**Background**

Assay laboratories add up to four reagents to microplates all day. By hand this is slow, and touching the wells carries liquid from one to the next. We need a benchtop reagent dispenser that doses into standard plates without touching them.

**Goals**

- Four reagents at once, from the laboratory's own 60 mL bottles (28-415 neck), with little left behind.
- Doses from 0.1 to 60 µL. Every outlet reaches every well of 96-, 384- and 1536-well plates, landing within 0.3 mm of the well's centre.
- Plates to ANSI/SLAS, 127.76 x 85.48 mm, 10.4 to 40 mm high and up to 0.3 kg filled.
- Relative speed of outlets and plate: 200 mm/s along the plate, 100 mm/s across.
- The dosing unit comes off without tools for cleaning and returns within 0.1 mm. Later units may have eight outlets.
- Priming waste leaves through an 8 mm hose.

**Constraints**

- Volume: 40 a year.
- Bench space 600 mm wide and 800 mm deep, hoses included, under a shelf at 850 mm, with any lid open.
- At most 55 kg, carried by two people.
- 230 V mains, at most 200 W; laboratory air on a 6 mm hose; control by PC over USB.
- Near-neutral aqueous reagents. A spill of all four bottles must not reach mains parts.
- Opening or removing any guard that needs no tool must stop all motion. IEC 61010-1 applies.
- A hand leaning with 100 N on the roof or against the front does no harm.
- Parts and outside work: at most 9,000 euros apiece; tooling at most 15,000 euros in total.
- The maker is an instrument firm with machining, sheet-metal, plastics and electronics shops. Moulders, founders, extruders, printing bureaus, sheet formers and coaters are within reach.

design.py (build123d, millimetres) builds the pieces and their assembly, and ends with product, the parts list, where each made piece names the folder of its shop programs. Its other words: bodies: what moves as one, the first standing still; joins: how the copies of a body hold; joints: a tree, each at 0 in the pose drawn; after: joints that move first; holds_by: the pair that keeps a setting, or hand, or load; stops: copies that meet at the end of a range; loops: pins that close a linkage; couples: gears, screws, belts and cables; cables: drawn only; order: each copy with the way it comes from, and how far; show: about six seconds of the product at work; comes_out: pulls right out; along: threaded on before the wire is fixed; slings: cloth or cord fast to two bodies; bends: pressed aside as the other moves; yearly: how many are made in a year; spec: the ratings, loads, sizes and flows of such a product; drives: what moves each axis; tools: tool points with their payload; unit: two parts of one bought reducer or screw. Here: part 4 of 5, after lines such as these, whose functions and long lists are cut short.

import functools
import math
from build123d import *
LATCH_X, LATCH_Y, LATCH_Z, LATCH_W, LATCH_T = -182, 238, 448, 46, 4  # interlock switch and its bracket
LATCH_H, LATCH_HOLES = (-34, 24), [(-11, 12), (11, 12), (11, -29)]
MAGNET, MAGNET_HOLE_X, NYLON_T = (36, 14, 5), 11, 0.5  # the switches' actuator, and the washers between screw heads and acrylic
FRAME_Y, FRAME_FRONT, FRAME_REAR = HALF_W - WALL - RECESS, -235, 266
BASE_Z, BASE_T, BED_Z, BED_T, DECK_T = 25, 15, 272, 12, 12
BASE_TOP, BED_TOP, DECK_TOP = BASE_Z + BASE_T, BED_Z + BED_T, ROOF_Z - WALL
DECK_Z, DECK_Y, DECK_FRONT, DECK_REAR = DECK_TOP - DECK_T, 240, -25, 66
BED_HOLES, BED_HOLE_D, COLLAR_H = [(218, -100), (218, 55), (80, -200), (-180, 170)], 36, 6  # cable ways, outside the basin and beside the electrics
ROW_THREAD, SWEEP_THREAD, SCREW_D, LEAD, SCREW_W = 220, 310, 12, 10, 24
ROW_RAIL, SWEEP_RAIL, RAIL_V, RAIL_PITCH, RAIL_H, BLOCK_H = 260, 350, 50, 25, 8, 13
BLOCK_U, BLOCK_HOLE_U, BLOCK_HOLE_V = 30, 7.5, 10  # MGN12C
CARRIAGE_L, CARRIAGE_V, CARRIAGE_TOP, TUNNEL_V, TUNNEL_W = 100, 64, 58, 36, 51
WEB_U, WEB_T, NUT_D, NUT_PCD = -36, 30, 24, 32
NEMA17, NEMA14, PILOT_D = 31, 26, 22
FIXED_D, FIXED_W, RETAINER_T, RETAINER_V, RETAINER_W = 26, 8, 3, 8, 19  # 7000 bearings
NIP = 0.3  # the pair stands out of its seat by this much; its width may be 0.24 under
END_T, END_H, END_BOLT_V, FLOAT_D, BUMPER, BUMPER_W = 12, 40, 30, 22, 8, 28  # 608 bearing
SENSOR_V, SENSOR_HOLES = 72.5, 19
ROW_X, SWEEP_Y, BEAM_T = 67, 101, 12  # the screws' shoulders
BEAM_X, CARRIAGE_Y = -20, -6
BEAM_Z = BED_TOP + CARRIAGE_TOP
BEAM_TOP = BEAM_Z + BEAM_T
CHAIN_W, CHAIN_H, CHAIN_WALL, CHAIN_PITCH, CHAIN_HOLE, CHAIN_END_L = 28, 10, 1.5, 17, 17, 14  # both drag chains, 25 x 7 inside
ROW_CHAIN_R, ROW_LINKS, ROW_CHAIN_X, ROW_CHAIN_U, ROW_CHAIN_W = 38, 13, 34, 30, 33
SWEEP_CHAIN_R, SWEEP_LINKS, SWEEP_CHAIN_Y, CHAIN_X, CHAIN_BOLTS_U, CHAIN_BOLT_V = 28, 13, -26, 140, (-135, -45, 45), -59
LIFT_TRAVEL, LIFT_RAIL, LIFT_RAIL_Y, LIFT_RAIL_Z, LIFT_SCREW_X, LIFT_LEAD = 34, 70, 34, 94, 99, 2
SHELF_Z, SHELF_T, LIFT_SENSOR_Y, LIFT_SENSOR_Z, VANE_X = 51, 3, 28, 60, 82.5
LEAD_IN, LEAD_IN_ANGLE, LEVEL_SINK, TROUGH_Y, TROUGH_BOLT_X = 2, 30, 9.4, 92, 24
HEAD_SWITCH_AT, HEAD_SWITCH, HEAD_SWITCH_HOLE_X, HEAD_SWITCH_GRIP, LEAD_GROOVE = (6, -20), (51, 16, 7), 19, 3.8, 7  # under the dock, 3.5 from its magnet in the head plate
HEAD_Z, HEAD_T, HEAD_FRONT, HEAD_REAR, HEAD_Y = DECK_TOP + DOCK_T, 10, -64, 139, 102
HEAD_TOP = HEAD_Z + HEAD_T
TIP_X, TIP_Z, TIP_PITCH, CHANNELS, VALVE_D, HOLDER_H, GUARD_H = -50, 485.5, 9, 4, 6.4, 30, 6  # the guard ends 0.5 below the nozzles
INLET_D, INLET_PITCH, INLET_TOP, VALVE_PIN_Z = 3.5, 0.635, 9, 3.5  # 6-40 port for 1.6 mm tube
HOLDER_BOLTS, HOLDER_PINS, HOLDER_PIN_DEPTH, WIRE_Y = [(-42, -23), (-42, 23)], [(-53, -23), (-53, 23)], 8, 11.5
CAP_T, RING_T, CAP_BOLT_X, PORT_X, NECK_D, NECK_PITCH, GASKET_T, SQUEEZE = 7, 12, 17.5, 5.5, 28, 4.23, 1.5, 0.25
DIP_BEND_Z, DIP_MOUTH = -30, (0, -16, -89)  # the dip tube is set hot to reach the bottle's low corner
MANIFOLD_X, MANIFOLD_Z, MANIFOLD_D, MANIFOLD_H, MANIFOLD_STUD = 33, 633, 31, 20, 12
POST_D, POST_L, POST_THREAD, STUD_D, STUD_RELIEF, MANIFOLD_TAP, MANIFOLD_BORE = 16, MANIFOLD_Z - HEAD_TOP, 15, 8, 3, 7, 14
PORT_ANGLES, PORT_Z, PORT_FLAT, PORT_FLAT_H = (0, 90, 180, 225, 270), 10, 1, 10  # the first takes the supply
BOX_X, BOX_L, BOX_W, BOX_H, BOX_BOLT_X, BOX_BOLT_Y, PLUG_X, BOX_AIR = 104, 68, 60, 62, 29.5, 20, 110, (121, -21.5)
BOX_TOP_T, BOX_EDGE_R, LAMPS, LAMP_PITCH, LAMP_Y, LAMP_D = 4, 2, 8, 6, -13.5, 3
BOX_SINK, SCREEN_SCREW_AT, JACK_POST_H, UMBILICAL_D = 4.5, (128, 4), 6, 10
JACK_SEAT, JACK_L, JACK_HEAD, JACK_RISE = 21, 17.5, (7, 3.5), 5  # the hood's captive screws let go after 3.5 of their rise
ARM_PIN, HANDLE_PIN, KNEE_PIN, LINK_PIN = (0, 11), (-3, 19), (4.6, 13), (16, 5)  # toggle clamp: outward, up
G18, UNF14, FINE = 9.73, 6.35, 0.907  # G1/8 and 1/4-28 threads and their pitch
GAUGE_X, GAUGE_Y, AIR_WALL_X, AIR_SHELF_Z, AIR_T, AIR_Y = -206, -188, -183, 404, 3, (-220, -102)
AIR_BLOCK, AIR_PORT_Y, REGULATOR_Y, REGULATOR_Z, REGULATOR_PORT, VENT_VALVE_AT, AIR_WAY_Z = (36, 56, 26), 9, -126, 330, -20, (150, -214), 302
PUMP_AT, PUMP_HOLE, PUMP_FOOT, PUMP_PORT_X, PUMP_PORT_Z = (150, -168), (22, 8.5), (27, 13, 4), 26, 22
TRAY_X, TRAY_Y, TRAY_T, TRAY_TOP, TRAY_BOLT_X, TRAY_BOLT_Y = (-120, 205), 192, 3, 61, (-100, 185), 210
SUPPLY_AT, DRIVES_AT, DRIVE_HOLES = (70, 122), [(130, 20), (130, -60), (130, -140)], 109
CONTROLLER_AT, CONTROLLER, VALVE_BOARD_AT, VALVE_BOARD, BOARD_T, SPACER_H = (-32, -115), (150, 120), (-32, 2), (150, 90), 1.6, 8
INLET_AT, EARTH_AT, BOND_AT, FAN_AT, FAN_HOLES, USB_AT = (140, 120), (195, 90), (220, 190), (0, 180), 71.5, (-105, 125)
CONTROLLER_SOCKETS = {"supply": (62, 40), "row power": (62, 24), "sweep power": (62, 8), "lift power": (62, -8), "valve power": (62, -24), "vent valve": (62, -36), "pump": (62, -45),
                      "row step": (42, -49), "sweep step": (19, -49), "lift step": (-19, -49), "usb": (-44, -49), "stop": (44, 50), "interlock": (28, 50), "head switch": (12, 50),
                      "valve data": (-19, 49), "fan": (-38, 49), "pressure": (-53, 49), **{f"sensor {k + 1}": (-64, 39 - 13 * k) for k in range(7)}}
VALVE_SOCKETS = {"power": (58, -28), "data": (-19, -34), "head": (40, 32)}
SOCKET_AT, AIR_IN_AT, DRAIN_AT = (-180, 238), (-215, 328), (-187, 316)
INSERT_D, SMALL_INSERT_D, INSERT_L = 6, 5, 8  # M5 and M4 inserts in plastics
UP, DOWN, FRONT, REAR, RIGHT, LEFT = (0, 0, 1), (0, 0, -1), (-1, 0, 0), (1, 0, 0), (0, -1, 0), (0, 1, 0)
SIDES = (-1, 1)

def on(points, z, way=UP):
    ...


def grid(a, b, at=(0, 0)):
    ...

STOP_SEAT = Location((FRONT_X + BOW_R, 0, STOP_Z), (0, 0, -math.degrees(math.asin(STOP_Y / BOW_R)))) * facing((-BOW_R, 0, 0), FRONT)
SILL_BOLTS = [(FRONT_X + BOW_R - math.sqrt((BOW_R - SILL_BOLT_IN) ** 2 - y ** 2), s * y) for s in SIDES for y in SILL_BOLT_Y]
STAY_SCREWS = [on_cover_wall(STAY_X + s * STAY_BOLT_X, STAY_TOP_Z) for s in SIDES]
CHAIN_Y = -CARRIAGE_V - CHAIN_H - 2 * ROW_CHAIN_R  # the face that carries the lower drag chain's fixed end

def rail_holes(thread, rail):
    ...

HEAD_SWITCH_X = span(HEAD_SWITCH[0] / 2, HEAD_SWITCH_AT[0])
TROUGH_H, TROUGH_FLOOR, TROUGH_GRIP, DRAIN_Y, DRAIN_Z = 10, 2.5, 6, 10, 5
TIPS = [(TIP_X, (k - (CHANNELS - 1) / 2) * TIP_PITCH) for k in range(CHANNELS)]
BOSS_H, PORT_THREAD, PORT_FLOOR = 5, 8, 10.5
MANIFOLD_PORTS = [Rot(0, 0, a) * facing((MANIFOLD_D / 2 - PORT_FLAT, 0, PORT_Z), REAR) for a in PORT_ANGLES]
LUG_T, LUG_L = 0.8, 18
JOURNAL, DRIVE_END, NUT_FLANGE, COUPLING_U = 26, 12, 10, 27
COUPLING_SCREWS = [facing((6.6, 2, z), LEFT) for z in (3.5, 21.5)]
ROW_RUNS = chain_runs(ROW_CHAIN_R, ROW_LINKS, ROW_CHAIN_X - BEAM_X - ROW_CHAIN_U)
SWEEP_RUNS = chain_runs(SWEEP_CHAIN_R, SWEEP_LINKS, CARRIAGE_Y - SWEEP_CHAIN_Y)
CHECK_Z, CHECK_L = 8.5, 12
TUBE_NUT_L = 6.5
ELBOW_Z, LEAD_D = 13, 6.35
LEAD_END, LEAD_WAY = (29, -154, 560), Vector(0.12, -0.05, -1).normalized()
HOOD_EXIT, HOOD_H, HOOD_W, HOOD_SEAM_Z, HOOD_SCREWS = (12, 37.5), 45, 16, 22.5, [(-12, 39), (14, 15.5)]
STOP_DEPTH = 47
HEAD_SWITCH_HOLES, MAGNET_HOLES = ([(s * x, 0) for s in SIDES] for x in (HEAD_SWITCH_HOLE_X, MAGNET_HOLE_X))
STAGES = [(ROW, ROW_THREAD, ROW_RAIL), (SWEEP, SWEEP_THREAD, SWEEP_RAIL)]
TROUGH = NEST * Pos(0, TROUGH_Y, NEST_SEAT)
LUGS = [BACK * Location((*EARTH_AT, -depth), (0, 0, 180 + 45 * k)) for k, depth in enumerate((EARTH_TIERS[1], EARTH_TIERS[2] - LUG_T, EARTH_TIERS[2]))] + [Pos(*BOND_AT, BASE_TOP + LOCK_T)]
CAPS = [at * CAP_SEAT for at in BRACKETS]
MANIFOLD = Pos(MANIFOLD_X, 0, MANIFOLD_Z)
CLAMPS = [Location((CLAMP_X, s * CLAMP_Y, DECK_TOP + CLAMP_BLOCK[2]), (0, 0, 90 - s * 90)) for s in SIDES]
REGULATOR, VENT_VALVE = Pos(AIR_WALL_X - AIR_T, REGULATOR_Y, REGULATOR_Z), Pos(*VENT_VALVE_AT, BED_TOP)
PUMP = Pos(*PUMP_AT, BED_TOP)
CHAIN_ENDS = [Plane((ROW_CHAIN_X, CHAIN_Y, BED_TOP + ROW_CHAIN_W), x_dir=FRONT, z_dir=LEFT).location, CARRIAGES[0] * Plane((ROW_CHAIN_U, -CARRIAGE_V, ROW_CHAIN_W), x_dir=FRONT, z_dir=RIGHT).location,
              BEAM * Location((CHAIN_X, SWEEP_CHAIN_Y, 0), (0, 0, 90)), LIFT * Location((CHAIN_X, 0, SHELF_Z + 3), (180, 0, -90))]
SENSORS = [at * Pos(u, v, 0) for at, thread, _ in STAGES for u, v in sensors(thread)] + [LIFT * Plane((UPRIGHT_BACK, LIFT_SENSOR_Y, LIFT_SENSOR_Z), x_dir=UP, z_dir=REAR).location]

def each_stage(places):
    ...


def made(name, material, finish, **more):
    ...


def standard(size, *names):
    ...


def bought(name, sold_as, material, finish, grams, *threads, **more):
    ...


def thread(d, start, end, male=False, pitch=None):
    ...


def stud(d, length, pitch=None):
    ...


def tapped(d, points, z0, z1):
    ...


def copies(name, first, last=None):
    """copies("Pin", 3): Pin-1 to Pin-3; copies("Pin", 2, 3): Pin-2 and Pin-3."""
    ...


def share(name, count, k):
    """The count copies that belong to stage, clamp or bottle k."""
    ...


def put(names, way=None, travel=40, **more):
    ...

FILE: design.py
def then(way, length, onward):
    return [[length * v for v in way], [80 * v for v in onward]]


def group(name, steps, way, travel=60, **more):
    return [{"group": name, "steps": steps}, put("@" + name, way, travel, **more)]


def point(at, *local):
    return [round(v, 3) for v in (at * Pos(*local)).position]


def normal(at):
    return [round(v, 5) for v in Plane(at).z_dir]


def against(way):
    return [-v for v in way]


ALU, SHEET_ALU = "aluminium 6061-T6", "aluminium 5052-H32"
BLACK, BRIGHT, WHITE, BLACK_PAINT = "#17181a anodised aluminium", "aluminium", "#e6e4e2 plastic", "#151517 paint"
BLOCK_THREADS = tapped(3, grid(BLOCK_HOLE_U, BLOCK_HOLE_V), BLOCK_H, BLOCK_H - 3.5)
MOTOR = "closed-loop stepper motor NEMA 17, 42 x 40, 0.42 N m, 1.7 A, with 4000-count encoder"
LIFT_UNIT = "lead screw stepper motor NEMA 14, 35 x 34, 0.14 N m, 0.8 A, Tr8 x 2 with nut"
HINGE = "friction torque hinge 51 x 42, 1.5 N m, with screw caps"
CLAMP = "horizontal toggle clamp, 250 N"
FILTER = "in-line air filter 5 um, 6 mm stem"
STOP = "mushroom emergency stop switch for a 22 mm bore, twist release, 2 NC, 24 V 3 A"
GAUGE_UNIT = "pressure gauge 42 mm, back entry G1/8, 0 to 1.6 bar"
COUPLING = "valved quick coupling insert, 4 mm barb"
HEAD_PLUG = "hybrid D-sub plug with self-closing air contact, in a die-cast side-entry hood with captive knurled screws"
FITTING = "miniature straight push-in connector M5 for 4 mm tube, with orange collet"

PIECES = {}
for entry in (
    *[made(name, ALU, BLACK) for name in ("Base plate", "Bed", "Lower post", "Upper post", "Deck", "Rear rail", "Side rail", "Dock", "Carriage", "Motor block", "Retainer", "End block", "Beam",
                                          "Upright", "Lift slide", "Drip tray", "Head plate", "Tip holder", "Connector box", "Air block", "Stay block")],
    made("Manifold post", ALU, BLACK, threads=tapped(STUD_D, [(0, 0)], POST_L, POST_L - POST_THREAD)),
    made("Manifold", ALU, BLACK, threads=[thread(STUD_D, (0, 0, -STUD_RELIEF), (0, 0, -MANIFOLD_STUD), True)]), made("Clamp block", ALU, BRIGHT), made("Nest", ALU, BRIGHT),
    *[made(name, "ABS V0", WHITE) for name in ("Upper shell", "Right panel")], *[made(name, "ABS V0", WHITE, inside="#3c3e40 paint") for name in ("Front shell", "Left panel")], *[made(name, "ABS V0", "black plastic") for name in ("Shell rib", "Sill rib")],
    made("Vent baffle", "ABS V0", "#6d747a plastic"), *[made(name, "acrylic", "#080908 clear") for name in ("Cover", "Cover lip")],
    *[made(name, SHEET_ALU, BLACK_PAINT) for name in ("Cover frame", "Bottle bracket", "Air bracket", "Interlock bracket", "Stay bracket", "Chain bracket", "Chain tray", "Lift shelf")],
    made("Rear panel", SHEET_ALU, BRIGHT), made("Rear hood", SHEET_ALU, BRIGHT), made("Electronics tray", SHEET_ALU, BRIGHT),
    made("Jack knob", "stainless steel 304", "stainless steel"),
    *[made(name, "stainless steel 304", "stainless steel") for name in ("Flag", "Vane", "Level spring", "Lead cover")], made("Pusher", "stainless spring steel 301", "stainless steel", flexible=True),
    *[made(name, "acetal (POM)", "white plastic") for name in ("Waste trough", "Cap body")], made("Stay", "acetal (POM)", "black plastic"),
    made("Cap ring", "acetal (POM)", "white plastic", threads=[thread(NECK_D, (0, 0, SQUEEZE - GASKET_T), (0, 0, -RING_T))]),
    made("Cap gasket", "rubber EPDM", "black rubber"), made("Controller board", "FR4", "green plastic"), made("Valve board", "FR4", "green plastic"),
    standard("ISO4762 M6x20", "Base screw", "Bed screw"), standard("ISO4762 M2.5x8", "Coupling screw"), standard("ISO4762 M6x16", "Manifold screw"),
    standard("ISO4762 M5x20", "Post screw", "Rib screw"), standard("ISO4762 M5x16", "Side rail screw", "Beam screw"),
    standard("ISO4762 M5x14", "Dock screw"), standard("ISO4762 M5x50", "Stage screw"),
    standard("ISO4762 M4x20", "Clamp block screw"), standard("ISO10642 M4x25", "Level screw"), standard("ISO4762 M2x4", "Screen screw"),
    standard("ISO4762 M4x18", "Nut screw", "Upright screw"), standard("ISO4762 M4x16", "Hinge screw"),
    standard("ISO4762 M4x12", "Holder screw"), standard("ISO4762 M4x10", "Bracket screw", "Tray screw"), standard("ISO4762 M4x6", "Supply screw"),
    standard("ISO4762 M3x14", "Motor screw", "Board screw"), standard("ISO4762 M3x12", "Block screw", "Trough screw", "Box screw"),
    standard("ISO4762 M3x10", "Rail screw", "Lift rail screw", "Slide screw", "Lift nut screw", "Interlock screw", "Head switch screw"), standard("ISO4762 M3x6", "Drive screw"),
    standard("ISO7380 M4x35", "Fan screw"), standard("ISO7380 M4x20", "Shell screw", "Sill screw", "Earth stud"), standard("ISO7380 M4x12", "Panel screw"),
    standard("ISO7380 M4x10", "Handle screw", "Bottle bracket screw", "Rear screw", "Chain bracket screw"), standard("ISO7380 M4x8", "Flag screw", "Air screw", "Bond screw"),
    standard("ISO7380 M3x20", "Cap screw"), standard("ISO7380 M3x12", "Stay block screw"), standard("ISO7380 M3x10", "Retainer screw", "Inlet screw", "Lead cover screw"), standard("ISO7380 M3x8", "Clamp screw", "Sensor screw"),
    standard("ISO7380 M3x6", "Lift motor screw", "Vane screw", "Pusher screw"), standard("ISO7380 M3x5", "Chain end screw"),
    standard("ISO10511 M4", "Hinge nut", "Fan nut", "Stay nut"), standard("ISO10511 M3", "Inlet nut"), standard("ISO4032 M4", "Earth nut"),
    standard("ISO7089 M4", "Hinge washer", "Sill washer"), standard("ISO7089 M5", "Rib washer"), standard("NYLON M3", "Cover washer"),
    standard("INSERT M5x8", "Cap insert", "Rib insert"), standard("INSERT M4x8", "Sill insert"),
    bought("Magnet screw", "tamper-resistant button head screw M3 x 8, pin in hexagon, with locking patch", "stainless steel 304", "stainless steel", 0.6, stud(3, 8)),
    bought("Stay pin", "shoulder screw 5 x 6, M4, 12.9", "alloy steel 12.9", "blackened steel", 3.4, thread(4, (0, 0, -2), (0, 0, -8), True)),
    bought("Drain insert", "knurled stainless heat-set insert M5 x 8", "stainless steel 316", "stainless steel", 0.6, thread(5, (0, 0, 0), (0, 0, -INSERT_L))),
    bought("Earth lug", "crimp ring terminal M4, 0.5 to 1.5 mm2", "copper", "tin", 0.6),
    standard("ISO2338 5x18", "Beam pin", "Post pin"), standard("ISO2338 3x14", "Holder pin"), standard("ISO2338 3x10", "Stage pin", "Upright pin"),
    bought("Dock pin", "bullet-nosed locating pin 6 m6 with collar, hardened and ground", "stainless steel 420", "ground steel", 6),
    bought("Cable collar", "sealing cable grommet with raised collar for a 36 mm hole, 12 mm plate", "rubber EPDM", "black rubber", 8),
    standard("FOOT 8x8", "Bumper"), standard("FOOT 6x3", "Cover bumper"), standard("BEARING 608", "Floating inner ring", "Floating outer ring"),
    bought("Valve screw", "nylon-tipped set screw M3 x 5", "stainless steel 303", "stainless steel", 0.2, stud(3, 5)),
    bought("Foot", "rubber levelling foot 40 x 25, M8 x 14", "rubber NR", "black rubber", 55, thread(8, (0, 0, BASE_Z), (0, 0, BASE_Z + 14), True)),
    bought("Snap bush", "nylon snap bushing for a 12 mm hole, 3 mm panel", "PA6", "black plastic", 0.4, flexible=True), bought("Earth washer", "serrated lock washer DIN 6798 A 4.3", "spring steel", "zinc steel", 0.2),
    bought("Handle", "pocket pull 135 x 36", "PA6-GF30", "#2c2f35 plastic", 60),
    bought("Shell spacer", "round spacer M4 x 8, bore 4.3, outside 8, nylon", "PA6", "white plastic", 0.3), bought("Board spacer", "aluminium spacer 3.2 x 6 x 8", ALU, BRIGHT, 0.4),
    bought("Hinge base", HINGE, "acetal (POM)", "#1c2130 plastic", 20), bought("Hinge leaf", HINGE, "acetal (POM)", "#1c2130 plastic", 16), bought("Hinge cap", "screw cap of the hinge", "acetal (POM)", "#1c2130 plastic", 0.6),
    *[bought("Clamp " + name, CLAMP, "stainless steel 304", "stainless steel", grams) for name, grams in (("base", 11), ("arm", 9), ("handle", 6), ("link", 2))],
    bought("Clamp grip", CLAMP, "PVC", "#109455 plastic", 1),
    bought("Interlock switch", "coded magnetic safety switch 24 V, 2 NC, assured gap 8 mm", "ABS", "#c0281e plastic", 45),
    bought("Head switch", "flat coded magnetic safety switch 24 V, 2 NC, assured gap 5 mm", "ABS", "#c0281e plastic", 15),
    bought("Interlock magnet", "coded actuator magnet for the safety switches, with two M3 inserts", "ABS", "#c0281e plastic", 10, *tapped(3, MAGNET_HOLES, 0, MAGNET[2])),
    *[bought(name + " rail", f"profile rail miniature 12, stainless, {length} long", "hardened stainless steel 440C", "ground steel", round(0.65 * length)) for name, length in (("Row", ROW_RAIL), ("Sweep", SWEEP_RAIL), ("Lift", LIFT_RAIL))],
    *[bought(name, "profile rail carriage miniature 12, stainless, with wipers, 2.84 kN", "hardened stainless steel 440C", "ground steel", 34, *BLOCK_THREADS) for name in ("Rail block", "Lift block")],
    *[bought(name + " screw", f"ball screw and nut 12 x 10, hard-chromed, with wipers, thread {length} long", "bearing steel", "bright steel", round(0.8 * length + 24), thread(10, (0, 0, -JOURNAL), (0, 0, -2 * FIXED_W + 1), True, 1))
      for name, length in (("Row", ROW_THREAD), ("Sweep", SWEEP_THREAD))],
    *[bought(name + " nut", f"ball screw and nut 12 x 10, hard-chromed, with wipers, thread {length} long", "bearing steel", "grey steel", 137) for name, length in (("Row", ROW_THREAD), ("Sweep", SWEEP_THREAD))],
    *[bought(f"Fixed {name} ring", "angular contact ball bearing 7000-2RS, 10 x 26 x 8", "bearing steel", "ground steel", grams) for name, grams in (("inner", 7), ("outer", 12))],
    bought("Lock nut", "precision lock nut M10 x 1", "steel C45", "blackened steel", 9, thread(10, (0, 0, 0), (0, 0, 8), pitch=1)),
    bought("Circlip", "external circlip DIN 471, 8 x 0.8", "spring steel", "blackened steel", 0.2, flexible=True),
    bought("Coupling", "clamping bellows coupling 19 x 25, bores 8 and 5", ALU, BRIGHT, 14, *[thread(2.5, point(at, 0, 0, -2.5), point(at, 0, 0, -8.5), pitch=0.45) for at in COUPLING_SCREWS]),
    bought("Motor", MOTOR, "laminated steel", "black paint", 325, *tapped(3, grid(NEMA17 / 2, NEMA17 / 2), 0, -4.5)),
    bought("Encoder", MOTOR, "PC", "dark grey plastic", 30), bought("Motor shaft", MOTOR, "stainless steel 303", "ground steel", 5),
    bought("Lift motor", LIFT_UNIT, "laminated steel", "black paint", 165, *tapped(3, grid(NEMA14 / 2, NEMA14 / 2), 0, -4.5)),
    bought("Lift screw", LIFT_UNIT, "stainless steel 303", "bright steel", 28), bought("Lift nut", LIFT_UNIT, "phosphor bronze", "brass", 12),
    bought("Sensor", "slotted optical sensor 24 V, 5 mm slot", "PBT-GF30", "black plastic", 4), bought("Chain end", "end bracket of drag chain 25 x 7, with strain relief", "PA6-GF30", "black plastic", 4),
    *[bought(name, f"one-piece drag chain 25 x 7 with film hinges, R{radius}, {links} links", "PA6", "black plastic", 3 * links, flexible=True)
      for name, radius, links in (("Row chain", ROW_CHAIN_R, ROW_LINKS), ("Sweep chain", SWEEP_CHAIN_R, SWEEP_LINKS))],
    bought("Drain pump", "self-priming diaphragm liquid pump 24 V 4 W, 100 mL/min, 3 m suction, runs dry, PP and EPDM, compression ports for 4 mm tube", "PP", "black plastic", 70),
    bought("Microplate", "microplate, 96 wells, ANSI/SLAS", "PS", "white plastic", 60, prop=True),
    bought("Valve", "micro solenoid dispensing valve 48 ohm, 24 V spike, 0.5 W hold, 6-40 inlet port, nozzle 0.19 mm", "stainless steel 316", "stainless steel", 3,
           thread(INLET_D, (0, 0, INLET_TOP), (0, 0, INLET_TOP - 4.5), pitch=INLET_PITCH)),
    bought("Valve nut", "tube nut 6-40 with collet for 1.6 mm tube", "PPS-GF40", "#d9c8a0 plastic", 0.2, stud(INLET_D, 4.5, INLET_PITCH)),
    bought("Valve plug", "two-way crimp socket, 2.5 mm pitch", "PA6", "black plastic", 0.2),
    bought("Bottle", "wide-mouth bottle 60 mL, neck 28-415", "PP", "#d5daea plastic", 14, stud(NECK_D, 12)),
    bought("Tube nut", "flangeless tube nut 1/4-28 with ferrule for 1.6 mm tube", "PPS-GF40", "#d9c8a0 plastic", 1, stud(UNF14, TUBE_NUT_L)),
    bought("Check fitting", "swivel elbow with check valve and bleed needle, M5, for 4 mm tube", "brass C360", "nickel", 4, stud(5, 4)),
    bought("Manifold fitting", FITTING, "brass C360", "nickel", 3, stud(5, 4)), bought("Collet", FITTING, "acetal (POM)", "#f26a2e plastic", 0.1),
    bought("Air fitting", "miniature straight push-in connector M5 for 4 mm tube", "brass C360", "nickel", 3, stud(5, 4)),
    bought("Drain fitting", "miniature push-in fitting M5 for 4 mm tube, stainless", "stainless steel 316", "stainless steel", 3, stud(5, 4)),
    bought("Supply fitting", "push-in fitting G1/8 for 6 mm tube", "brass C360", "nickel", 14, stud(G18, 6)),
    bought("Outlet fitting", "push-in fitting G1/8 for 4 mm tube", "brass C360", "nickel", 13, stud(G18, 6)),
    bought("Elbow", "push-in elbow G1/8 for 1/4 inch tube", "PBT-GF30", "#d4d6dc plastic", 9, stud(G18, 6)),
    bought("Air lead", "polyurethane tube 1/4 inch", "TPU", "black rubber", 6, tube=LEAD_D),
    bought("Air coupling", COUPLING, "acetal (POM)", "white plastic", 3), bought("Coupling seal", COUPLING, "rubber NBR", "black rubber", 0.1),
    bought("Head socket", "hybrid D-sub socket, shell A, with air contact", "steel DC01", "zinc steel", 9),
    bought("Head plug", HEAD_PLUG, "zinc", "#a9a69c paint", 70), bought("Jack screw", HEAD_PLUG, "stainless steel 303", "stainless steel", 1.6, thread(3, (0, 0, 6 - JACK_L), (0, 0, -JACK_L), True)),
    bought("Lamp bar", "LED array, 8 x 3 mm at 6 mm pitch, common anode, with series resistors and blocking diodes, 5 to 24 V, 0.2 W", "PC", "#f1eedd plastic", 3),
    bought("Socket screw", "D-sub jack post M3 x 5, 6 high", "brass C360", "nickel", 1, stud(3, 5), thread(3, (0, 0, JACK_POST_H), (0, 0, 1))),
    bought("Gauge", GAUGE_UNIT, "steel DC01", "black paint", 60, stud(G18, 6)), bought("Gauge dial", GAUGE_UNIT, ALU, "white paint", 2),
    bought("Regulator", "precision air regulator 0.05 to 2 bar, G1/8, relieving, with backflow", "aluminium A380", "dark grey paint", 160, *[thread(4, (0, s * 11, 0), (-8, s * 11, 0)) for s in SIDES],
           thread(G18, (0, 0, REGULATOR_PORT), (-7, 0, REGULATOR_PORT)), thread(G18, (-20, -17, 0), (-20, -10, 0))),
    bought("Vent valve", "solenoid valve 3/2, G1/8, 24 V 3 W", "aluminium A380", "grey paint", 90, *[thread(G18, (s * 20, 0, 13), (s * 13, 0, 13)) for s in SIDES]),
    bought("Relief valve", "relief valve G1/8, 1.3 bar", "brass C360", "brass", 18, stud(G18, 6)),
    bought("Pressure sensor", "pressure transmitter G1/8, 0 to 1.6 bar, 5 V", "stainless steel 304", "stainless steel", 22, stud(G18, 6)),
    bought("Power supply", "enclosed power supply 24 V 200 W, 8.8 A, 215 x 115 x 30", SHEET_ALU, BRIGHT, 660, *tapped(4, grid(75, 25), 0, 4)),
    bought("Drive", "stepper drive 24 V 3 A with encoder input and separate logic supply", SHEET_ALU, "black paint", 230),
    bought("Mains inlet", "mains inlet module IEC C14 with two-pole switch and fuse T3.15 A, 250 V", "PA6-GF30 V0", "black plastic", 28),
    bought("Fan", "axial fan 80 x 80 x 25, 24 V 2.4 W", "PBT-GF30 V0", "black plastic", 80),
    bought("Stop button", STOP, "PA6-GF30", "yellow plastic", 42, stud(22, 13, 1.5)), bought("Stop knob", STOP, "PA6", "red plastic", 12),
    bought("USB socket", "panel socket USB B, M22 x 1.5", "PA6", "black plastic", 12, stud(22, 20, 1.5)),
    bought("Umbilical gland", "cable gland M16 x 1.5, cable 4.5 to 10 mm, nylon", "PA6", "dark grey plastic", 7, stud(16, 8, 1.5)),
    bought("Gland nut", "lock nut M16 x 1.5", "PA6", "dark grey plastic", 1.3, thread(16, (0, 0, 0), (0, 0, 5), pitch=1.5)),
    bought("Socket nut", "lock nut M22 x 1.5", "PA6", "black plastic", 3, thread(22, (0, 0, 0), (0, 0, 6), pitch=1.5)),
    bought("Bulkhead fitting", "bulkhead push-in union M14 x 1 for 6 mm tube", "brass C360", "nickel", 20, stud(14, 14, 1)),
    bought("Drain union", "reducing bulkhead union M14 x 1, 4 to 8 mm tube, stainless", "stainless steel 316", "stainless steel", 20, stud(14, 14, 1)),
    bought("Bulkhead nut", "lock nut M14 x 1", "brass C360", "nickel", 3, thread(14, (0, 0, 0), (0, 0, 4), pitch=1)),
    bought("Filter stem", FILTER, "brass C360", "brass", 12), bought("Filter neck", FILTER, "PP", "black plastic", 6), bought("Filter bowl", FILTER, "PP", "white plastic", 16),
):
    PIECES.update(entry)

ROW_RAIL_SCREWS, RAIL_SCREWS = (len(rail_holes(*STAGES[0][1:])), len(each_stage(lambda thread, rail: on(rail_holes(thread, rail), 0))))


def stage_bed(k):
    """What stage k leaves on the plate that carries it."""
    rails = copies("Row rail", 2) + copies("Rail screw", ROW_RAIL_SCREWS) if k == 0 else copies("Sweep rail", 2) + copies("Rail screw", ROW_RAIL_SCREWS + 1, RAIL_SCREWS)
    counts = {"Motor block": 1, "Fixed outer ring": 2, "Retainer": 1, "Retainer screw": 4, "Motor": 1, "Encoder": 1, "Motor screw": 4, "End block": 1, "Floating outer ring": 1,
              "Stage screw": 6, "Stage pin": 8, "Bumper": 4, "Sensor": 3, "Sensor screw": 6}
    return rails + [c for name, count in counts.items() for c in share(name, count, k)]


def stage_spindle(k, name):
    return [f"{name} screw-1"] + [c for piece, count in {"Fixed inner ring": 2, "Lock nut": 1, "Coupling": 1, "Coupling screw": 2, "Motor shaft": 1, "Floating inner ring": 1, "Circlip": 1}.items() for c in share(piece, count, k)]


def stage_carriage(k, name):
    return [f"{name} nut-1"] + [c for piece, count in {"Carriage": 1, "Rail block": 4, "Block screw": 16, "Nut screw": 4, "Flag": 1, "Flag screw": 2}.items() for c in share(piece, count, k)]


def stage_order(k, name, along):
    """along points to the motor."""
    back, out, n = against(along), (LEFT, FRONT)[k], k + 1
    screws = copies("Rail screw", ROW_RAIL_SCREWS) if k == 0 else copies("Rail screw", ROW_RAIL_SCREWS + 1, RAIL_SCREWS)
    rings = lambda i: [f"Fixed inner ring-{2 * k + i}", f"Fixed outer ring-{2 * k + i}"]
    blocks, bumpers = share("Rail block", 4, k), share("Bumper", 4, k)
    return [
        put(share("Stage pin", 8, k), UP), put(copies(name + " rail", 2), UP), put(screws, UP), put(blocks[:2], path=then(along, 205, UP)), put(blocks[2:], path=then(along, 145, UP)),
        *group(name + " drive", [
            put(f"Carriage-{n}"),
            *group(name + " ball screw", [put([f"{name} screw-1", f"{name} nut-1"]),  # the bare screw stands on the anvil while its floating bearing is pressed on
                                          put([f"Floating inner ring-{n}", f"Floating outer ring-{n}"], back), put(f"Circlip-{n}", back)], back, 220),
            put(share("Nut screw", 4, k), back), put(f"Retainer-{n}", along, 50),
            put(rings(1), along, 50), put(rings(2), along, 50), put(f"Lock nut-{n}", along),
            *group(name + " motor", [put(f"Motor block-{n}"), put(f"Coupling-{n}", UP), put([f"Motor-{n}", f"Encoder-{n}", f"Motor shaft-{n}"], along), put(share("Motor screw", 4, k), back, 80),
                                     put(bumpers[2:], back, 10)], along),
            put(share("Coupling screw", 2, k), UP), put(share("Retainer screw", 4, k), back, 340),
            *group(name + " end", [put(f"End block-{n}"), put(bumpers[:2], along, 10)], back)], UP),
        put(share("Block screw", 16, k), UP, 60), put(share("Stage screw", 6, k), UP, 60),
        put(share("Sensor", 3, k), UP), put(share("Sensor screw", 6, k), UP), put(f"Flag-{n}", out), put(share("Flag screw", 2, k), out, 12)]


def clamp_parts(k):
    return [f"Clamp {name}-{k}" for name in ("base", "arm", "handle", "grip", "link")]


def bottle_order(k):
    up, n = normal(CAPS[k]), k + 1
    down = against(up)
    return [*group(f"cap {n}", [put(f"Cap body-{n}"), put(f"Cap insert-{n}", up, 10)], down, 10), *group(f"ring {n}", [put(f"Cap ring-{n}"), put(f"Cap gasket-{n}", up, 10)], down, 10),
            put(share("Cap screw", 2, k), up, 25), put([f"Tube nut-{n}", f"Check fitting-{n}"], up, 12), put(f"Bottle-{n}", down, 14)]


HEAD_ORDER = [
    put("Head plate-1"), put(copies("Holder pin", 2), DOWN), put("Interlock magnet-2", DOWN), put(copies("Magnet screw", 3, 4), UP),
    put("Manifold post-1", UP), put("Manifold screw-1", DOWN), put("Manifold-1", UP),
    *[put([f"Manifold fitting-{k + 1}", f"Collet-{k + 1}"], normal(at), 10) for k, at in enumerate(MANIFOLD_PORTS)], put("Elbow-1", UP),
    *group("box", [put("Connector box-1"), put("Lamp bar-1", DOWN, 70)], UP), put(copies("Box screw", 4), DOWN), put("Screen screw-1", RIGHT), put("Head socket-1", UP), put(copies("Socket screw", 2), UP),
    *group("tips", [put("Tip holder-1"), put(copies("Valve", CHANNELS), UP, 50), put(copies("Valve screw", CHANNELS), FRONT), put(copies("Valve nut", CHANNELS), UP),
                    put(copies("Valve plug", CHANNELS), REAR), put("Lead cover-1", REAR)], DOWN), put(copies("Holder screw", 2), UP), put(copies("Lead cover screw", 4), DOWN),
    put(copies("Bottle bracket", 4), UP), put(copies("Bottle bracket screw", 8), UP, 15), *[step for k in range(4) for step in bottle_order(k)],
    put("Air lead-1", RIGHT, 15), put(["Air coupling-1", "Coupling seal-1"], LEAD_WAY, 15), put(["Head plug-1", *copies("Jack screw", 2)], UP), put("Jack knob-1", UP)]


def members(steps):
    return [c for step in steps for c in (members(step["steps"]) if "steps" in step else step["put"]) if c[0] != "@"]


ORDER = [
    put("Base plate-1"), put(copies("Lower post", 4), UP), put(copies("Base screw", 8), DOWN), put(copies("Foot", 4), DOWN),
    *group("electronics", [put("Electronics tray-1"), put("Power supply-1", UP), put(copies("Supply screw", 4), DOWN), put(copies("Drive", 3), UP), put(copies("Drive screw", 6), UP),
                           put(copies("Board spacer", 12), UP), put(["Controller board-1", "Valve board-1"], UP), put(copies("Board screw", 12), UP)], UP, 260), put(copies("Tray screw", 4), UP),
    put("Earth washer-4", UP), put("Earth lug-4", UP), put("Bond screw-1", UP),
    *group("bed", [put("Bed-1"), put(copies("Cable collar", len(BED_HOLES)), UP),
                   *[step for k in (1, 2, 3, 4) for step in group(f"post {k}", [put(f"Upper post-{k}"), put(f"Post pin-{k}", DOWN), put(f"Post pin-{k + 4}", UP)], UP)],
                   put("Shell spacer-1", RIGHT), put("Shell spacer-2", LEFT),
                   put(copies("Post screw", 8), DOWN)], UP), put(copies("Bed screw", 8), UP),
    *stage_order(0, "Row", REAR), put("Chain end-2", RIGHT), put(share("Chain end screw", 2, 1), RIGHT),

    *group("chain bracket", [put("Chain bracket-1"), put("Chain end-1", LEFT), put(share("Chain end screw", 2, 0), LEFT)], UP), put(copies("Chain bracket screw", 2), UP), put("Row chain-1", path=then(FRONT, 10, UP)),
    put(copies("Beam pin", 2), UP),
    *group("beam", [put("Beam-1"), put("Chain tray-1", DOWN), put(copies("Chain bracket screw", 3, 5), DOWN), put("Chain end-3", UP), put(share("Chain end screw", 2, 2), UP)], UP),
    put(copies("Beam screw", 4), UP), *stage_order(1, "Sweep", LEFT), put(copies("Upright pin", 2), REAR),
    *group("lift", [put("Upright-1"), put(copies("Lift rail", 2), FRONT), put(copies("Lift rail screw", 6), FRONT), put(copies("Lift block", 2), UP), put("Lift slide-1", FRONT, 70),
                    put(copies("Slide screw", 8), FRONT, 15), put("Sensor-7", REAR), put(copies("Sensor screw", 13, 14), REAR)], None, path=then(REAR, 5.5, UP)),
    *group("shelf", [put("Lift shelf-1"), put("Chain end-4", DOWN), put(share("Chain end screw", 2, 3), DOWN)], REAR), put(copies("Upright screw", 4), REAR, 25), put("Sweep chain-1", LEFT, 120),
    put(["Lift motor-1", "Lift screw-1"], path=[[0, 0, -27], [0, -130, 0], [0, 0, 200]]), put(copies("Lift motor screw", 4), UP, 80), put("Lift nut-1", UP), put(copies("Lift nut screw", 4), UP),
    put("Vane-1", UP), put(copies("Vane screw", 2), UP), put("Drip tray-1", UP), put(copies("Level spring", 3), UP),
    *group("nest", [put("Nest-1"), put(copies("Pusher", 3), UP), put(copies("Pusher screw", 2), FRONT), put("Pusher screw-3", RIGHT), put("Waste trough-1", UP),
                    put(copies("Trough screw", 2), UP), put("Drain insert-1", REAR), put("Drain fitting-1", REAR)], UP),
    put(copies("Level screw", 3), UP), put("Microplate-1", UP),
    *group("air", [put("Air bracket-1"), put("Snap bush-1", REAR, 12), *group("air block", [put("Air block-1"), put("Relief valve-1", RIGHT), put("Pressure sensor-1", LEFT), put(copies("Air fitting", 2), DOWN)], FRONT),
                   put(copies("Air screw", 2), UP), put(["Gauge-1", "Gauge dial-1"], UP), put("Regulator-1", DOWN, 60), put(copies("Air screw", 3, 4), REAR), put("Supply fitting-1", REAR),
                   put("Outlet fitting-1", RIGHT, 10)], UP, 150),
    *group("vent valve", [put("Vent valve-1"), put("Supply fitting-2", FRONT), put("Supply fitting-3", REAR)], UP),
    put("Drain pump-1", UP), put("Interlock bracket-1", UP), put("Stay bracket-1", UP), put(copies("Bracket screw", 10), UP), put("Interlock switch-1", RIGHT), put(copies("Interlock screw", 3), RIGHT),
    *group("top frame", [put(["Deck-1", "Rear rail-1"]), put(copies("Side rail", 2), DOWN), put(copies("Side rail screw", 8), UP), put(copies("Dock pin", 2), UP), put("Head switch-1", UP),
                         put(copies("Head switch screw", 2), UP), put("Dock-1", UP), put(copies("Dock screw", 4), UP), put(copies("Clamp block", 2), UP), put(copies("Clamp block screw", 4), UP)], UP), put(copies("Post screw", 9, 16), UP),
    *group("rear", [put("Rear panel-1"), put("Mains inlet-1", REAR), put(copies("Inlet screw", 2), REAR), put(copies("Inlet nut", 2), FRONT), put("Fan-1", FRONT),
                    put(copies("Fan screw", 4) + ["Earth stud-1"], REAR), put(copies("Fan nut", 4), FRONT),
                    *[put(name, FRONT) for name in ("Earth washer-1", "Earth nut-1", "Earth lug-1", "Earth washer-2", "Earth nut-2", "Earth lug-2", "Earth lug-3", "Earth washer-3", "Earth nut-3")],
                    put(["USB socket-1", "Umbilical gland-1", "Bulkhead fitting-1", "Drain union-1"], REAR), put(copies("Bulkhead nut", 2) + ["Socket nut-2", "Gland nut-1"], FRONT, 55)], REAR),
    put("Rear hood-1", REAR), put(copies("Rear screw", 6), REAR), put("Handle-1", RIGHT), put("Handle-2", LEFT), put(copies("Handle screw", 2), RIGHT), put(copies("Handle screw", 3, 4), LEFT),
    *group("front", [put("Front shell-1"), put("Vent baffle-1", REAR, 80), *group("lower rib", [put("Shell rib-1"), put(copies("Rib insert", 2), DOWN)], REAR, 80), put("Shell rib-2", REAR, 80),
                     *group("sill rib", [put("Sill rib-1"), put(copies("Sill insert", len(SILL_BOLTS)), UP)], UP),
                     put(["Stop button-1", "Stop knob-1"], normal(STOP_SEAT), 55), put("Socket nut-1", against(normal(STOP_SEAT)), 80)], FRONT, 80),
    put(copies("Rib screw", 2), DOWN), put(copies("Rib washer", 2), UP), put(copies("Rib screw", 3, 4), UP),
    *group("roof", [put("Upper shell-1"), put("Sill rib-2", DOWN)], UP, 120), put("Shell screw-1", RIGHT), put("Shell screw-2", LEFT),
    put(copies("Sill washer", len(SILL_BOLTS)), UP), put(copies("Sill screw", len(SILL_BOLTS)), UP), put(copies("Cover bumper", 2), UP),
    *group("cover", [put("Cover-1"), put("Cover lip-1", FRONT), put("Interlock magnet-1", RIGHT), *group("stay", [put("Stay block-1"), put("Stay-1", RIGHT), put("Stay pin-1", RIGHT)], RIGHT),
                     put(copies("Cover washer", 4), normal(STAY_SCREWS[0])), put(copies("Magnet screw", 2) + copies("Stay block screw", 2), normal(STAY_SCREWS[0])),
                     put("Cover frame-1", UP, 100), put(["Hinge base-1", "Hinge leaf-1"], UP), put(["Hinge base-2", "Hinge leaf-2"], UP),
                     put(copies("Hinge screw", 5, 8), UP), put(copies("Hinge washer", 4), DOWN), put(copies("Hinge nut", 4), DOWN)], UP, 220),
    put(copies("Hinge screw", 4), UP), put(copies("Hinge cap", 4), UP), put("Stay pin-2", LEFT), put("Stay nut-1", RIGHT),
    put("Right panel-1", RIGHT), put("Left panel-1", LEFT), put(copies("Panel screw", 4), RIGHT), put(copies("Panel screw", 5, 8), LEFT),
    put(clamp_parts(1), UP), put(clamp_parts(2), UP), put(copies("Clamp screw", 8), UP),
    *group("head", HEAD_ORDER, UP, aside={name: [0, 25 * s, 20] for k, s in zip((1, 2), SIDES) for name in clamp_parts(k)[1:]}),
    put(["Filter stem-1", "Filter neck-1", "Filter bowl-1"], REAR)]

CLAMP_OPEN = 159


def clamp_joints(k, side):
    at, axis = CLAMPS[k], [1 - 2 * k, 0, 0]
    return [{"name": f"{side} clamp arm", "type": "hinge", "on": "frame", "moves": f"{side} arm", "at": point(at, 0, *ARM_PIN), "axis": axis},
            {"name": f"{side} clamp", "type": "hinge", "on": f"{side} arm", "moves": f"{side} handle", "at": point(at, 0, *HANDLE_PIN), "axis": against(axis), "range": [0, CLAMP_OPEN],  # shut, the knee lies 0.4 past centre
             "holds_by": [f"Clamp handle-{k + 1}", f"Clamp link-{k + 1}"]},
            {"name": f"{side} clamp link", "type": "hinge", "on": "frame", "moves": f"{side} link", "at": point(at, 0, *LINK_PIN), "axis": axis}]


def travel(thread, u):
    return [-thread + BUMPER + CARRIAGE_L / 2 - u, NIP - BUMPER - WEB_U - WEB_T - u]


ROW_RANGE, SWEEP_RANGE = travel(ROW_THREAD, BEAM_X - ROW_X), travel(SWEEP_THREAD, CARRIAGE_Y - SWEEP_Y)
THRUST = round(0.42 / 3 * 2 * math.pi * 0.9 / (LEAD / 1000))  # a third of the holding torque at speed
LIFT_THRUST = round(0.14 / 2 * 2 * math.pi * 0.3 / (LIFT_LEAD / 1000))

BOARD_TOP, DRIVE_TOP, TERMINAL_X, TERMINAL_Z = TRAY_TOP + SPACER_H + BOARD_T, TRAY_TOP + 26.5, SUPPLY_AT[0] + 100, TRAY_TOP + 14
COIL_X, COIL_Z, COIL_TURNS = 27, 582, 4
UMBILICAL_X = 240  # here the umbilical's 1 mm jacket ends, and its tube and cable part
UNDER_BEAM, OVER_TRAY = BEAM_Z - 4.5, BEAM_Z + 4
GREY, DARK, CLEAR_TUBE, EARTH = "#8b8e92 rubber", "black rubber", "clear", "#9ab52a plastic"


def cable(d, finish, *way, radius=25, first=()):
    """way: corners, each on the body last named. They are rounded to radius (the first ones to those in first) where there is room, and to 3.2 d at least."""
    body, corners = "frame", []
    for item in way:
        if isinstance(item, str):
            body = item
        else:
            corners.append((body, Vector(item)))
    runs = [b - a for (_, a), (_, b) in zip(corners, corners[1:])]
    through = [(*corners[0], runs[0])]
    for (body, corner), before, after, r in zip(corners[1:], runs, runs[1:], (*first, *[radius] * len(runs))):
        half = math.tan(math.radians(before.get_angle(after) / 2))
        lead = max(3.2 * d * half, min(r * half, 0.48 * before.length, 0.48 * after.length))
        through += [(body, corner - before.normalized() * lead, before), (body, corner + after.normalized() * lead, after)] if lead > 0.5 else [(body, corner, after)]
    through.append((*corners[-1], runs[-1]))
    return {"d": d, "finish": finish, "through": [[body, [round(v, 2) for v in at], [round(v, 3) for v in run.normalized()]] for body, at, run in through]}


def rise(x, y, z, level):
    return [(x, y, z), (x, y, level)]


def from_socket(name, level):
    at, (x, y) = (CONTROLLER_AT, CONTROLLER_SOCKETS[name]) if name in CONTROLLER_SOCKETS else (VALVE_BOARD_AT, VALVE_SOCKETS[name])
    return rise(at[0] + x, at[1] + y, BOARD_TOP, level)


def from_drive(k, x, y, level):
    return rise(DRIVES_AT[k][0] + x, DRIVES_AT[k][1] + y, DRIVE_TOP, level)


def from_terminal(k, level):
    return rise(TERMINAL_X, SUPPLY_AT[1] + (4 - k) * 9.5, TERMINAL_Z, level)


def from_lug(k):
    return [point(LUGS[k], x, 0, 2.1) for x in (LUG_L - 6, LUG_L + 12)]


def through_bed(hole, x, y, low, high):
    """Up through a cable collar, at x, y from its middle."""
    return [(BED_HOLES[hole][0] + x, BED_HOLES[hole][1] + y, z) for z in (low, BED_Z - 4, high)]


def through_chain(at, radius, runs, body, lane, lift):
    """From the fixed end of a drag chain to its moving end on body."""
    low, high, apex = CHAIN_H / 2 + lift, CHAIN_H / 2 + 2 * radius - lift, CHAIN_END_L / 2 + runs[0]
    return [point(at, -CHAIN_END_L / 2, lane, low), point(at, apex + radius - lift, lane, low), body, point(at, apex + radius - lift, lane, high), point(at, apex - runs[1] - CHAIN_END_L, lane, high)]


def row_chain(lane, lift=0):
    return through_chain(CHAIN_ENDS[0], ROW_CHAIN_R, ROW_RUNS, "beam", lane, lift)


def lane_end(x, lane, lift=0):
    """In line with the lower drag chain's moving end."""
    return x, -CARRIAGE_V - CHAIN_H / 2 - lift, BED_TOP + ROW_CHAIN_W + lane


def up_to_beam(level, lane, lift=0):
    z = BED_TOP + ROW_CHAIN_W + lane
    return [*through_bed(0, lane, lift, level, z), (110, BED_HOLES[0][1] + lift, z), (62, CHAIN_Y + CHAIN_H / 2 + lift, z), *row_chain(lane, lift)]


def sweep_chain(row_lane, lane, lift=0):
    """From the beam through the upper drag chain to the saddle."""
    x, (_, y, _), low = BEAM_X + CHAIN_X - lane, lane_end(0, row_lane, lift), BEAM_Z + CHAIN_H / 2
    return [lane_end(x - 45, row_lane, lift), (x, y, low), *through_chain(CHAIN_ENDS[2], SWEEP_CHAIN_R, SWEEP_RUNS, "saddle", lane, 0), (x, -48, low + 2 * SWEEP_CHAIN_R)]


def chain_cable(d, finish, *way):
    return cable(d, finish, *way, radius=ROW_CHAIN_R)


def sweep_motor_lead(d, finish, start, level, lane, x, y, side):
    z = BEAM_TOP + SCREW_W
    return chain_cable(d, finish, *from_drive(1, *start, level), *up_to_beam(level, lane), lane_end(x - 30, lane), (x, lane_end(0, lane)[1], OVER_TRAY), (x, y, OVER_TRAY), (25, y, z), (BEAM_X + side, y, z))


def sweep_sensor_lead(k):
    (x, y, z), (lane, lift), level = SENSORS[3 + k].position, ((-10.2, 1.1), (-10.2, -1.1), (-7.8, 1.1))[k], 177 - 6 * k
    turn, wide = lane_end(30 + 3 * k, lane, lift), -86 - 2.5 * k
    return chain_cable(2, DARK, *from_socket(f"sensor {4 + k}", level), *up_to_beam(level, lane, lift), turn, (turn[0], wide, turn[2]), (turn[0] - 12, wide, UNDER_BEAM), (-10, wide, UNDER_BEAM),
                       (-76, wide, UNDER_BEAM), *rise(x, y, z, UNDER_BEAM)[::-1])


def row_sensor_lead(k):
    """Out of the sensor's side and over the bed to the collar behind the motor."""
    (x, y, z), lane, level = SENSORS[k].position, SENSOR_V + 28 - 3 * k, 150 + 4 * k
    way = through_bed(1, -3 - 3 * k, 12 - 2 * k, level, BED_TOP + 20)
    return cable(2, DARK, *from_socket(f"sensor {k + 1}", level), *way, (way[-1][0], lane, BED_TOP + 20), (150, lane, z + 7), (x, lane, z + 7), (x, y + 6.7, z + 7), radius=12)


def head_switch_lead():
    """Up the rear, under the rear rail and along the deck's groove."""
    x, y, low = HEAD_SWITCH_X[1], HEAD_SWITCH_AT[1], DECK_TOP - LEAD_GROOVE / 2
    return cable(4, "yellow plastic", *from_socket("head switch", 165), *through_bed(1, -3, -10, 165, 305), (257, 30, 318), (257, y, DECK_Z - 7), (200, y, DECK_Z - 7), (160, y, low),
                 (x + 16, y, low), *[(x + ahead, y, DECK_TOP + HEAD_SWITCH[2] / 2) for ahead in (6, 0)])


def coil():
    """The head's air line lies in an oval coil behind the right brackets."""
    corners = []
    for k in range(2, 8 * COIL_TURNS + 1):
        a, slack = math.radians(45 * k), 2 * math.sin(k * 0.55)
        corners.append((COIL_X + (85 + 2 * slack) * math.cos(a), -55 + 20 * k / (8 * COIL_TURNS), COIL_Z + (49 + slack) * math.sin(a)))
    return corners


def bottle_air(k, port):
    at, cap = MANIFOLD * MANIFOLD_PORTS[port], CAPS[k]
    return cable(4, CLEAR_TUBE, "head", point(at, 0, 0, 2), point(at, 0, 0, 25), *[point(cap, PORT_X, y, BOSS_H + CHECK_Z) for y in (-CHECK_L - 6, -4)])


def feed_tube(k, tip, *corners):
    """From the low corner of bottle k to a valve."""
    dip = [point(CAPS[k], *at) for at in (DIP_MOUTH, (-PORT_X, 0, DIP_BEND_Z), (-PORT_X, 0, 28))]
    return cable(1.6, CLEAR_TUBE, "head", *dip, *corners, *rise(*TIPS[tip], HEAD_Z + INLET_TOP - 4.5, 560)[::-1], radius=30, first=(30, 8))


def lamp_lead(d, finish, bar_x, socket_x, level):
    return cable(d, finish, "head", *rise(bar_x, LAMP_Y, HEAD_TOP + BOX_H - BOX_TOP_T - 6, level), *rise(socket_x, -2, HEAD_TOP + BOX_H - 8, level)[::-1])


def valve_lead(k, pole):
    (x, y), lane, z, riser = TIPS[k], WIRE_Y + (k - 1.5) * 1.6, HEAD_Z + VALVE_PIN_Z + 1.5 * (pole - 0.5), BOX_X - 12 - 5 * pole
    return cable(1.2, ("black plastic", "red plastic")[pole], "head", (x + 12, y, z), (x + 16, y, z), (x + 26, lane, z), (riser, lane, z), (riser, lane, HEAD_TOP + 12 + 4 * pole),
                 *rise(PLUG_X + 2 + 2.7 * k, 2.8 * (pole - 0.5), HEAD_TOP + BOX_H - 8, HEAD_TOP + 36 + 4 * pole)[::-1])


# Rails. Mains 230 V, 1.2 A: switched and fused inlet to the supply; the earth goes under a locked nut of its own on its stud, and from the next nut to the supply's case and the base plate.
# 24 V, 8.8 A: supply to the controller, fused 6.3 A. Three branches have fuses of their own:
#   0.5 A for the seven optical sensors (0.15 A); 1 A for the 5 V and 3.3 V logic and the drives' logic, which keeps the encoders counting while the cover is open (0.4 A);
#   1 A for the stop circuit (0.23 A). Its two channels each run through one contact of the stop button, the cover switch and the head switch to a force-guided relay that holds itself in.
#   The vent valve (0.13 A), on a transistor, hangs on one channel between stop button and cover switch.
# 24 V behind both relays in series and a soft start (3 A inrush), 4.2 A: fan (0.1 A), drain pump (0.17 A, on a transistor), row and sweep drives (1.2 A each, 1.7 A a phase), lift drive (0.5 A, 0.8 A a phase) and valve board
# (1 A mean; for each valve a 0.5 A spike that hardware ends after 13 ms at the latest, then 0.1 A hold at 4.9 V).
# An open cover or a lifted head cuts drives, valves, pump and fan and leaves the air on, so that the regulator is set against its gauge. The stop button also cuts the vent valve, and the bottles vent back through
# the check fittings' bleed needles, the regulator and the vent valve. The relays pull in again only on a reset pulse, which the controller gives if both have reported open.
# While the controller resets, pull resistors blank the valves and disable the drives. The head's lamps lie across the valves' leads.
# Each drive takes step, direction and enable from the controller and feeds its motor; the row and sweep encoders go to their drives. No axis has a brake.
# Home and limit sensors and the pressure sensor (5 V) each have a socket on the controller. The umbilical carries the valves' leads and the air.
# The plugs for pressure, USB and the valve board's data are JST PH, so they fit none of the XH sockets that carry 24 V.
CABLES = [
    cable(2.4, "#6b4226 plastic", (244, 147, 135), *from_terminal(0, 135)[::-1]), cable(2.4, "blue plastic", (244, 133, 130), *from_terminal(1, 130)[::-1]),
    cable(2.4, EARTH, *from_lug(0), (222, 163, 86), (222, 140, 105), (244, 140, 105)), cable(2.4, EARTH, *from_lug(1), (205, 150, 72), (195, 141, 100), *from_terminal(2, 100)[::-1]),
    cable(2.4, EARTH, *from_lug(2), *from_lug(3)[::-1]),
    *[cable(2.8, finish, *from_terminal(k, level), *[(x, y + pin_y, z) for x, y, z in from_socket("supply", level)[::-1]]) for k, level, pin_y, finish in ((5, 140, -2, "black plastic"), (6, 133, 2, "red plastic"))],
    *[cable(4, "red plastic", *from_socket(name + " power", 104), *from_drive(k, -38, 10, 104)[::-1]) for k, name in enumerate(("row", "sweep", "lift"))],
    *[cable(3.5, GREY, *from_socket(name + " step", 112 + 5 * k), *from_drive(k, -22, -25, 112 + 5 * k)[::-1]) for k, name in enumerate(("row", "sweep", "lift"))],
    cable(4, "red plastic", *from_socket("valve power", 97), (8, -100, 97), *from_socket("power", 97)[::-1]), cable(3.5, GREY, *from_socket("valve data", 98), *from_socket("data", 98)[::-1]),
    cable(4, GREY, *from_socket("usb", 130), (200, *USB_AT), (FRAME_REAR - 14, *USB_AT)),
    cable(2.5, DARK, *from_socket("fan", 150), (215, -34, 150), (FRAME_REAR - 25, -34, 150)),
    cable(4, "yellow plastic", *from_socket("stop", 200), *through_bed(3, -6, -5, 200, 305), point(STOP_SEAT, 0, 0, -STOP_DEPTH - 30), point(STOP_SEAT, 0, 0, -STOP_DEPTH)),
    cable(4, "yellow plastic", *from_socket("interlock", 193), *through_bed(3, 0, 4, 193, 305), *rise(LATCH_X, LATCH_Y - 7, 305, LATCH_Z + LATCH_H[0])),
    head_switch_lead(),
    cable(3, DARK, *from_socket("vent valve", 145), *through_bed(2, 5, -6, 145, 318), point(VENT_VALVE, -14, 4, 34)),
    cable(3, DARK, *from_socket("pump", 152), *through_bed(2, 3, 6, 152, 298), (115, -135, 298), point(PUMP, -12, 38, 19)),
    cable(3, DARK, *from_socket("pressure", 210), *rise(-243, -200, 210, 340), (-243, -150, 391), (GAUGE_X - 6.5, -150, 391)),
    # motors and encoders
    cable(5, DARK, *from_drive(0, 20, 25, 130), *through_bed(1, 4, 7, 130, 325), (160, 84, 325), (160, 60, 308), (160, 21, 308)),
    cable(4, GREY, *from_drive(0, 38, 0, 120), *through_bed(1, 4, -3, 120, 308), (179, 52, 308), (179, 20, 308)),
    sweep_motor_lead(5, DARK, (20, 25), 140, 9.6, 64, 190, 21), sweep_motor_lead(4, GREY, (38, 0), 134, 4.8, 72, 213, 20),
    chain_cable(4, DARK, *from_drive(2, 20, -25, 146), *up_to_beam(146, 0.4), *sweep_chain(0.4, 6), (84, -48, 385), (84, CARRIAGE_Y - 17.6, 385)),
    # optical sensors
    *[lead(k) for lead in (row_sensor_lead, sweep_sensor_lead) for k in range(3)],
    chain_cable(2, DARK, *from_socket("sensor 7", 188), *up_to_beam(188, -7.8, -1.1), *sweep_chain(-7.8, -6, -1.1),
                (126, -48, 424), (126, -26, 424), (104, -10, 420), (104, 45, 420), (56, 45, 414), (56, CARRIAGE_Y + LIFT_SENSOR_Y + 6.7, 414)),
    # air from the inlet filter to the umbilical
    cable(6, CLEAR_TUBE, (FRAME_REAR + 80, *AIR_IN_AT), (375, *AIR_IN_AT), (410, AIR_IN_AT[0], 320)),
    cable(6, "blue plastic", (FRAME_REAR - 4, *AIR_IN_AT), (232, *AIR_IN_AT), (205, VENT_VALVE_AT[1], 297), (VENT_VALVE_AT[0] + 22, VENT_VALVE_AT[1], 297)),
    cable(6, "blue plastic", (VENT_VALVE_AT[0] - 22, VENT_VALVE_AT[1], 297), (50, VENT_VALVE_AT[1], 297), (-140, VENT_VALVE_AT[1], REGULATOR_Z + REGULATOR_PORT),
          *[(x, REGULATOR_Y, REGULATOR_Z + REGULATOR_PORT) for x in (-140, AIR_WALL_X - 1)], radius=20),
    cable(4, "blue plastic", (GAUGE_X, REGULATOR_Y - 19, REGULATOR_Z), *rise(GAUGE_X, GAUGE_Y + AIR_PORT_Y, REGULATOR_Z, 376)),
    cable(4, "blue plastic", *rise(GAUGE_X, GAUGE_Y - AIR_PORT_Y, 376, AIR_WAY_Z), (-150, GAUGE_Y - AIR_PORT_Y, AIR_WAY_Z), *through_bed(2, -4, 3, SOCKET_AT[1], AIR_WAY_Z)[::-1],
          *[(x, SOCKET_AT[0] - 2, SOCKET_AT[1]) for x in (190, UMBILICAL_X)]),
    cable(4, GREY, *from_socket("head", 215), (150, -60, 215), *[(x, SOCKET_AT[0] + 2, SOCKET_AT[1]) for x in (205, UMBILICAL_X)]),
    cable(UMBILICAL_D, GREY, (UMBILICAL_X, *SOCKET_AT), (325, *SOCKET_AT), (325, SOCKET_AT[0], 330), (294, 70, 380), (294, 60, 510), (208, 0, 558), (166, 0, 589),
          "head", *[(x, 0, HEAD_TOP + BOX_H + HOOD_EXIT[1]) for x in (141, PLUG_X + HOOD_EXIT[0] - 2)], radius=120, first=(26,)),
    # on the head
    cable(4, DARK, "head", *rise(PLUG_X - 10, 0, HEAD_TOP + BOX_H - 8, 562), *rise(*BOX_AIR, 562, 606), (92, -60, 624), *coil(), (97, -32, 622), (74, 0, MANIFOLD_Z + PORT_Z),
          point(MANIFOLD * MANIFOLD_PORTS[0], 0, 0, 2), radius=90),
    lamp_lead(2.5, GREY, BOX_X - 14, PLUG_X - 3, 572), lamp_lead(1.2, "red plastic", BOX_X - 20, PLUG_X - 7, 576),  # eight cathodes, and the common anode
    *[bottle_air(k, port) for k, port in enumerate((3, 4, 2, 1))],
    feed_tube(0, 0, (-48, -40, 660), (-64, -16, 630)), feed_tube(1, 1, (60, -24, 658), (56, -22, 566)), feed_tube(2, 3, (-24, 30, 652)), feed_tube(3, 2, (46, 24, 660), (46, 22, 566)),
    *[valve_lead(k, pole) for k in range(CHANNELS) for pole in (0, 1)],
    # drain: the pump sucks the trough dry through both drag chains
    cable(4, CLEAR_TUBE, (FRAME_REAR - 4, *DRAIN_AT), (232, *DRAIN_AT), *[point(PUMP, x, 0, PUMP_PORT_Z) for x in (50, PUMP_PORT_X - 8)]),
    chain_cable(4, CLEAR_TUBE, *[point(PUMP, x, 0, PUMP_PORT_Z) for x in (8 - PUMP_PORT_X, -50)], (62, CHAIN_Y + CHAIN_H / 2, BED_TOP + ROW_CHAIN_W - 4), *row_chain(-4), *sweep_chain(-4, 0),
                (120, -48, 442), (136, 10, 442), "nest", *[point(TROUGH, x, DRAIN_Y, DRAIN_Z) for x in (160, TROUGH_BOLT_X + 8)]),
    cable(8, "#1b1b19 fabric", (FRAME_REAR + 14, *DRAIN_AT), (342, *DRAIN_AT), (342, -205, 258), (280, -205, 258), (280, -205, 170), (280, -100, 4), (280, 0, 4), radius=40),
]

product = {
    "name": "Reagent dispenser", "yearly": 40, "pieces": PIECES,
    "bodies": {
        "frame": ["Base plate-1"],
        "row spindle": stage_spindle(0, "Row"),
        "beam": stage_carriage(0, "Row") + stage_bed(1) + ["Beam-1", "Chain tray-1", "Chain end-2", "Chain end-3", "Sweep chain-1"] + copies("Beam screw", 4) + copies("Beam pin", 2)
        + copies("Chain bracket screw", 3, 5) + copies("Chain end screw", 3, 6),
        "sweep spindle": stage_spindle(1, "Sweep"),
        "saddle": stage_carriage(1, "Sweep") + ["Upright-1", "Lift shelf-1", "Lift motor-1", "Sensor-7", "Chain end-4"] + copies("Upright screw", 4) + copies("Lift rail", 2) + copies("Lift rail screw", 6)
        + copies("Upright pin", 2) + copies("Lift motor screw", 4) + copies("Sensor screw", 13, 14) + copies("Chain end screw", 7, 8),
        "lift spindle": ["Lift screw-1"],
        "nest": ["Lift slide-1", "Lift nut-1", "Vane-1", "Drip tray-1", "Nest-1", "Waste trough-1", "Drain insert-1", "Drain fitting-1"] + copies("Lift block", 2) + copies("Slide screw", 8)
        + copies("Lift nut screw", 4) + copies("Vane screw", 2) + copies("Level spring", 3) + copies("Level screw", 3) + copies("Pusher", 3) + copies("Pusher screw", 3) + copies("Trough screw", 2),
        "cover": ["Cover-1", "Cover frame-1", "Cover lip-1", "Interlock magnet-1", "Stay block-1", "Stay pin-1"] + copies("Hinge leaf", 2) + copies("Hinge cap", 3, 4) + copies("Hinge screw", 5, 8)
        + copies("Hinge washer", 4) + copies("Hinge nut", 4) + copies("Magnet screw", 2) + copies("Stay block screw", 2) + copies("Cover washer", 4),
        "stay": ["Stay-1"], "plate": ["Microplate-1"], "head": members(HEAD_ORDER),
        **{f"{side} {name}": [f"Clamp {part}-{k}" for part in parts] for k, side in ((1, "right"), (2, "left")) for name, parts in (("arm", ["arm"]), ("handle", ["handle", "grip"]), ("link", ["link"]))},
    },
    "joins": [  # the screws on the moving stages are also set with threadlocker
        *[[f"Dock pin-{k}", "Deck-1", "press"] for k in (1, 2)], *[[f"Beam pin-{k}", "Carriage-1", "press"] for k in (1, 2)], *[[f"Holder pin-{k}", "Head plate-1", "press"] for k in (1, 2)],
        *[[name, plate, "press"] for k, plate in enumerate(("Bed-1", "Beam-1")) for name in share("Stage pin", 8, k)], *[[name, "Carriage-2", "press"] for name in copies("Upright pin", 2)],
        *[[f"Post pin-{k + i}", f"Upper post-{k}", "press"] for k in (1, 2, 3, 4) for i in (0, 4)], *[[name, "Bed-1", "snap"] for name in copies("Cable collar", len(BED_HOLES))],
        *[[f"Valve plug-{k}", f"Valve-{k}", "press"] for k in (1, 2, 3, 4)], ["Cover lip-1", "Cover-1", "glue"],
        *[[name, "Front shell-1", "glue"] for name in ("Vent baffle-1", "Shell rib-1", "Shell rib-2", "Sill rib-1")], ["Sill rib-2", "Upper shell-1", "glue"],
        *[[name, "Sill rib-1", "press"] for name in copies("Sill insert", len(SILL_BOLTS))], *[[f"Shell spacer-{k}", f"Upper post-{k}", "press"] for k in (1, 2)],
        *[[f"Cap insert-{k}", f"Cap body-{k}", "press"] for k in (1, 2, 3, 4)], *[[name, "Shell rib-1", "press"] for name in copies("Rib insert", 2)],
        ["Drain insert-1", "Waste trough-1", "press"],  # knurled and set hot
        ["Cover frame-1", "Cover-1", "glue"], ["Lamp bar-1", "Connector box-1", "glue"], ["Jack knob-1", "Jack screw-1", "glue"], *[[f"Cover bumper-{k}", "Upper shell-1", "glue"] for k in (1, 2)],
        *[[f"Hinge cap-{k + 2 * i}", f"Hinge {leaf}-{k}", "press"] for i, leaf in enumerate(("base", "leaf")) for k in (1, 2)],  # the caps clip in
        *[[name, f"{('End block', 'Motor block')[i // 2]}-{k + 1}", "glue"] for k in (0, 1) for i, name in enumerate(share("Bumper", 4, k))],
        *[join for k, name in ((1, "Row"), (2, "Sweep")) for join in ([f"Coupling-{k}", f"{name} screw-1", "clamp"], [f"Coupling-{k}", f"Motor shaft-{k}", "clamp"],
                                                                       [f"Floating inner ring-{k}", f"{name} screw-1", "press"], [f"Circlip-{k}", f"{name} screw-1", "snap"])],
        *[[f"{name} chain-1", f"Chain end-{2 * k + i}", "snap"] for k, name in enumerate(("Row", "Sweep")) for i in (1, 2)],
        ["Air lead-1", "Elbow-1", "press"], ["Filter stem-1", "Bulkhead fitting-1", "press"],  # held by the fittings' toothed collets
        ["Air coupling-1", "Air lead-1", "press"], ["Snap bush-1", "Air bracket-1", "snap"]],
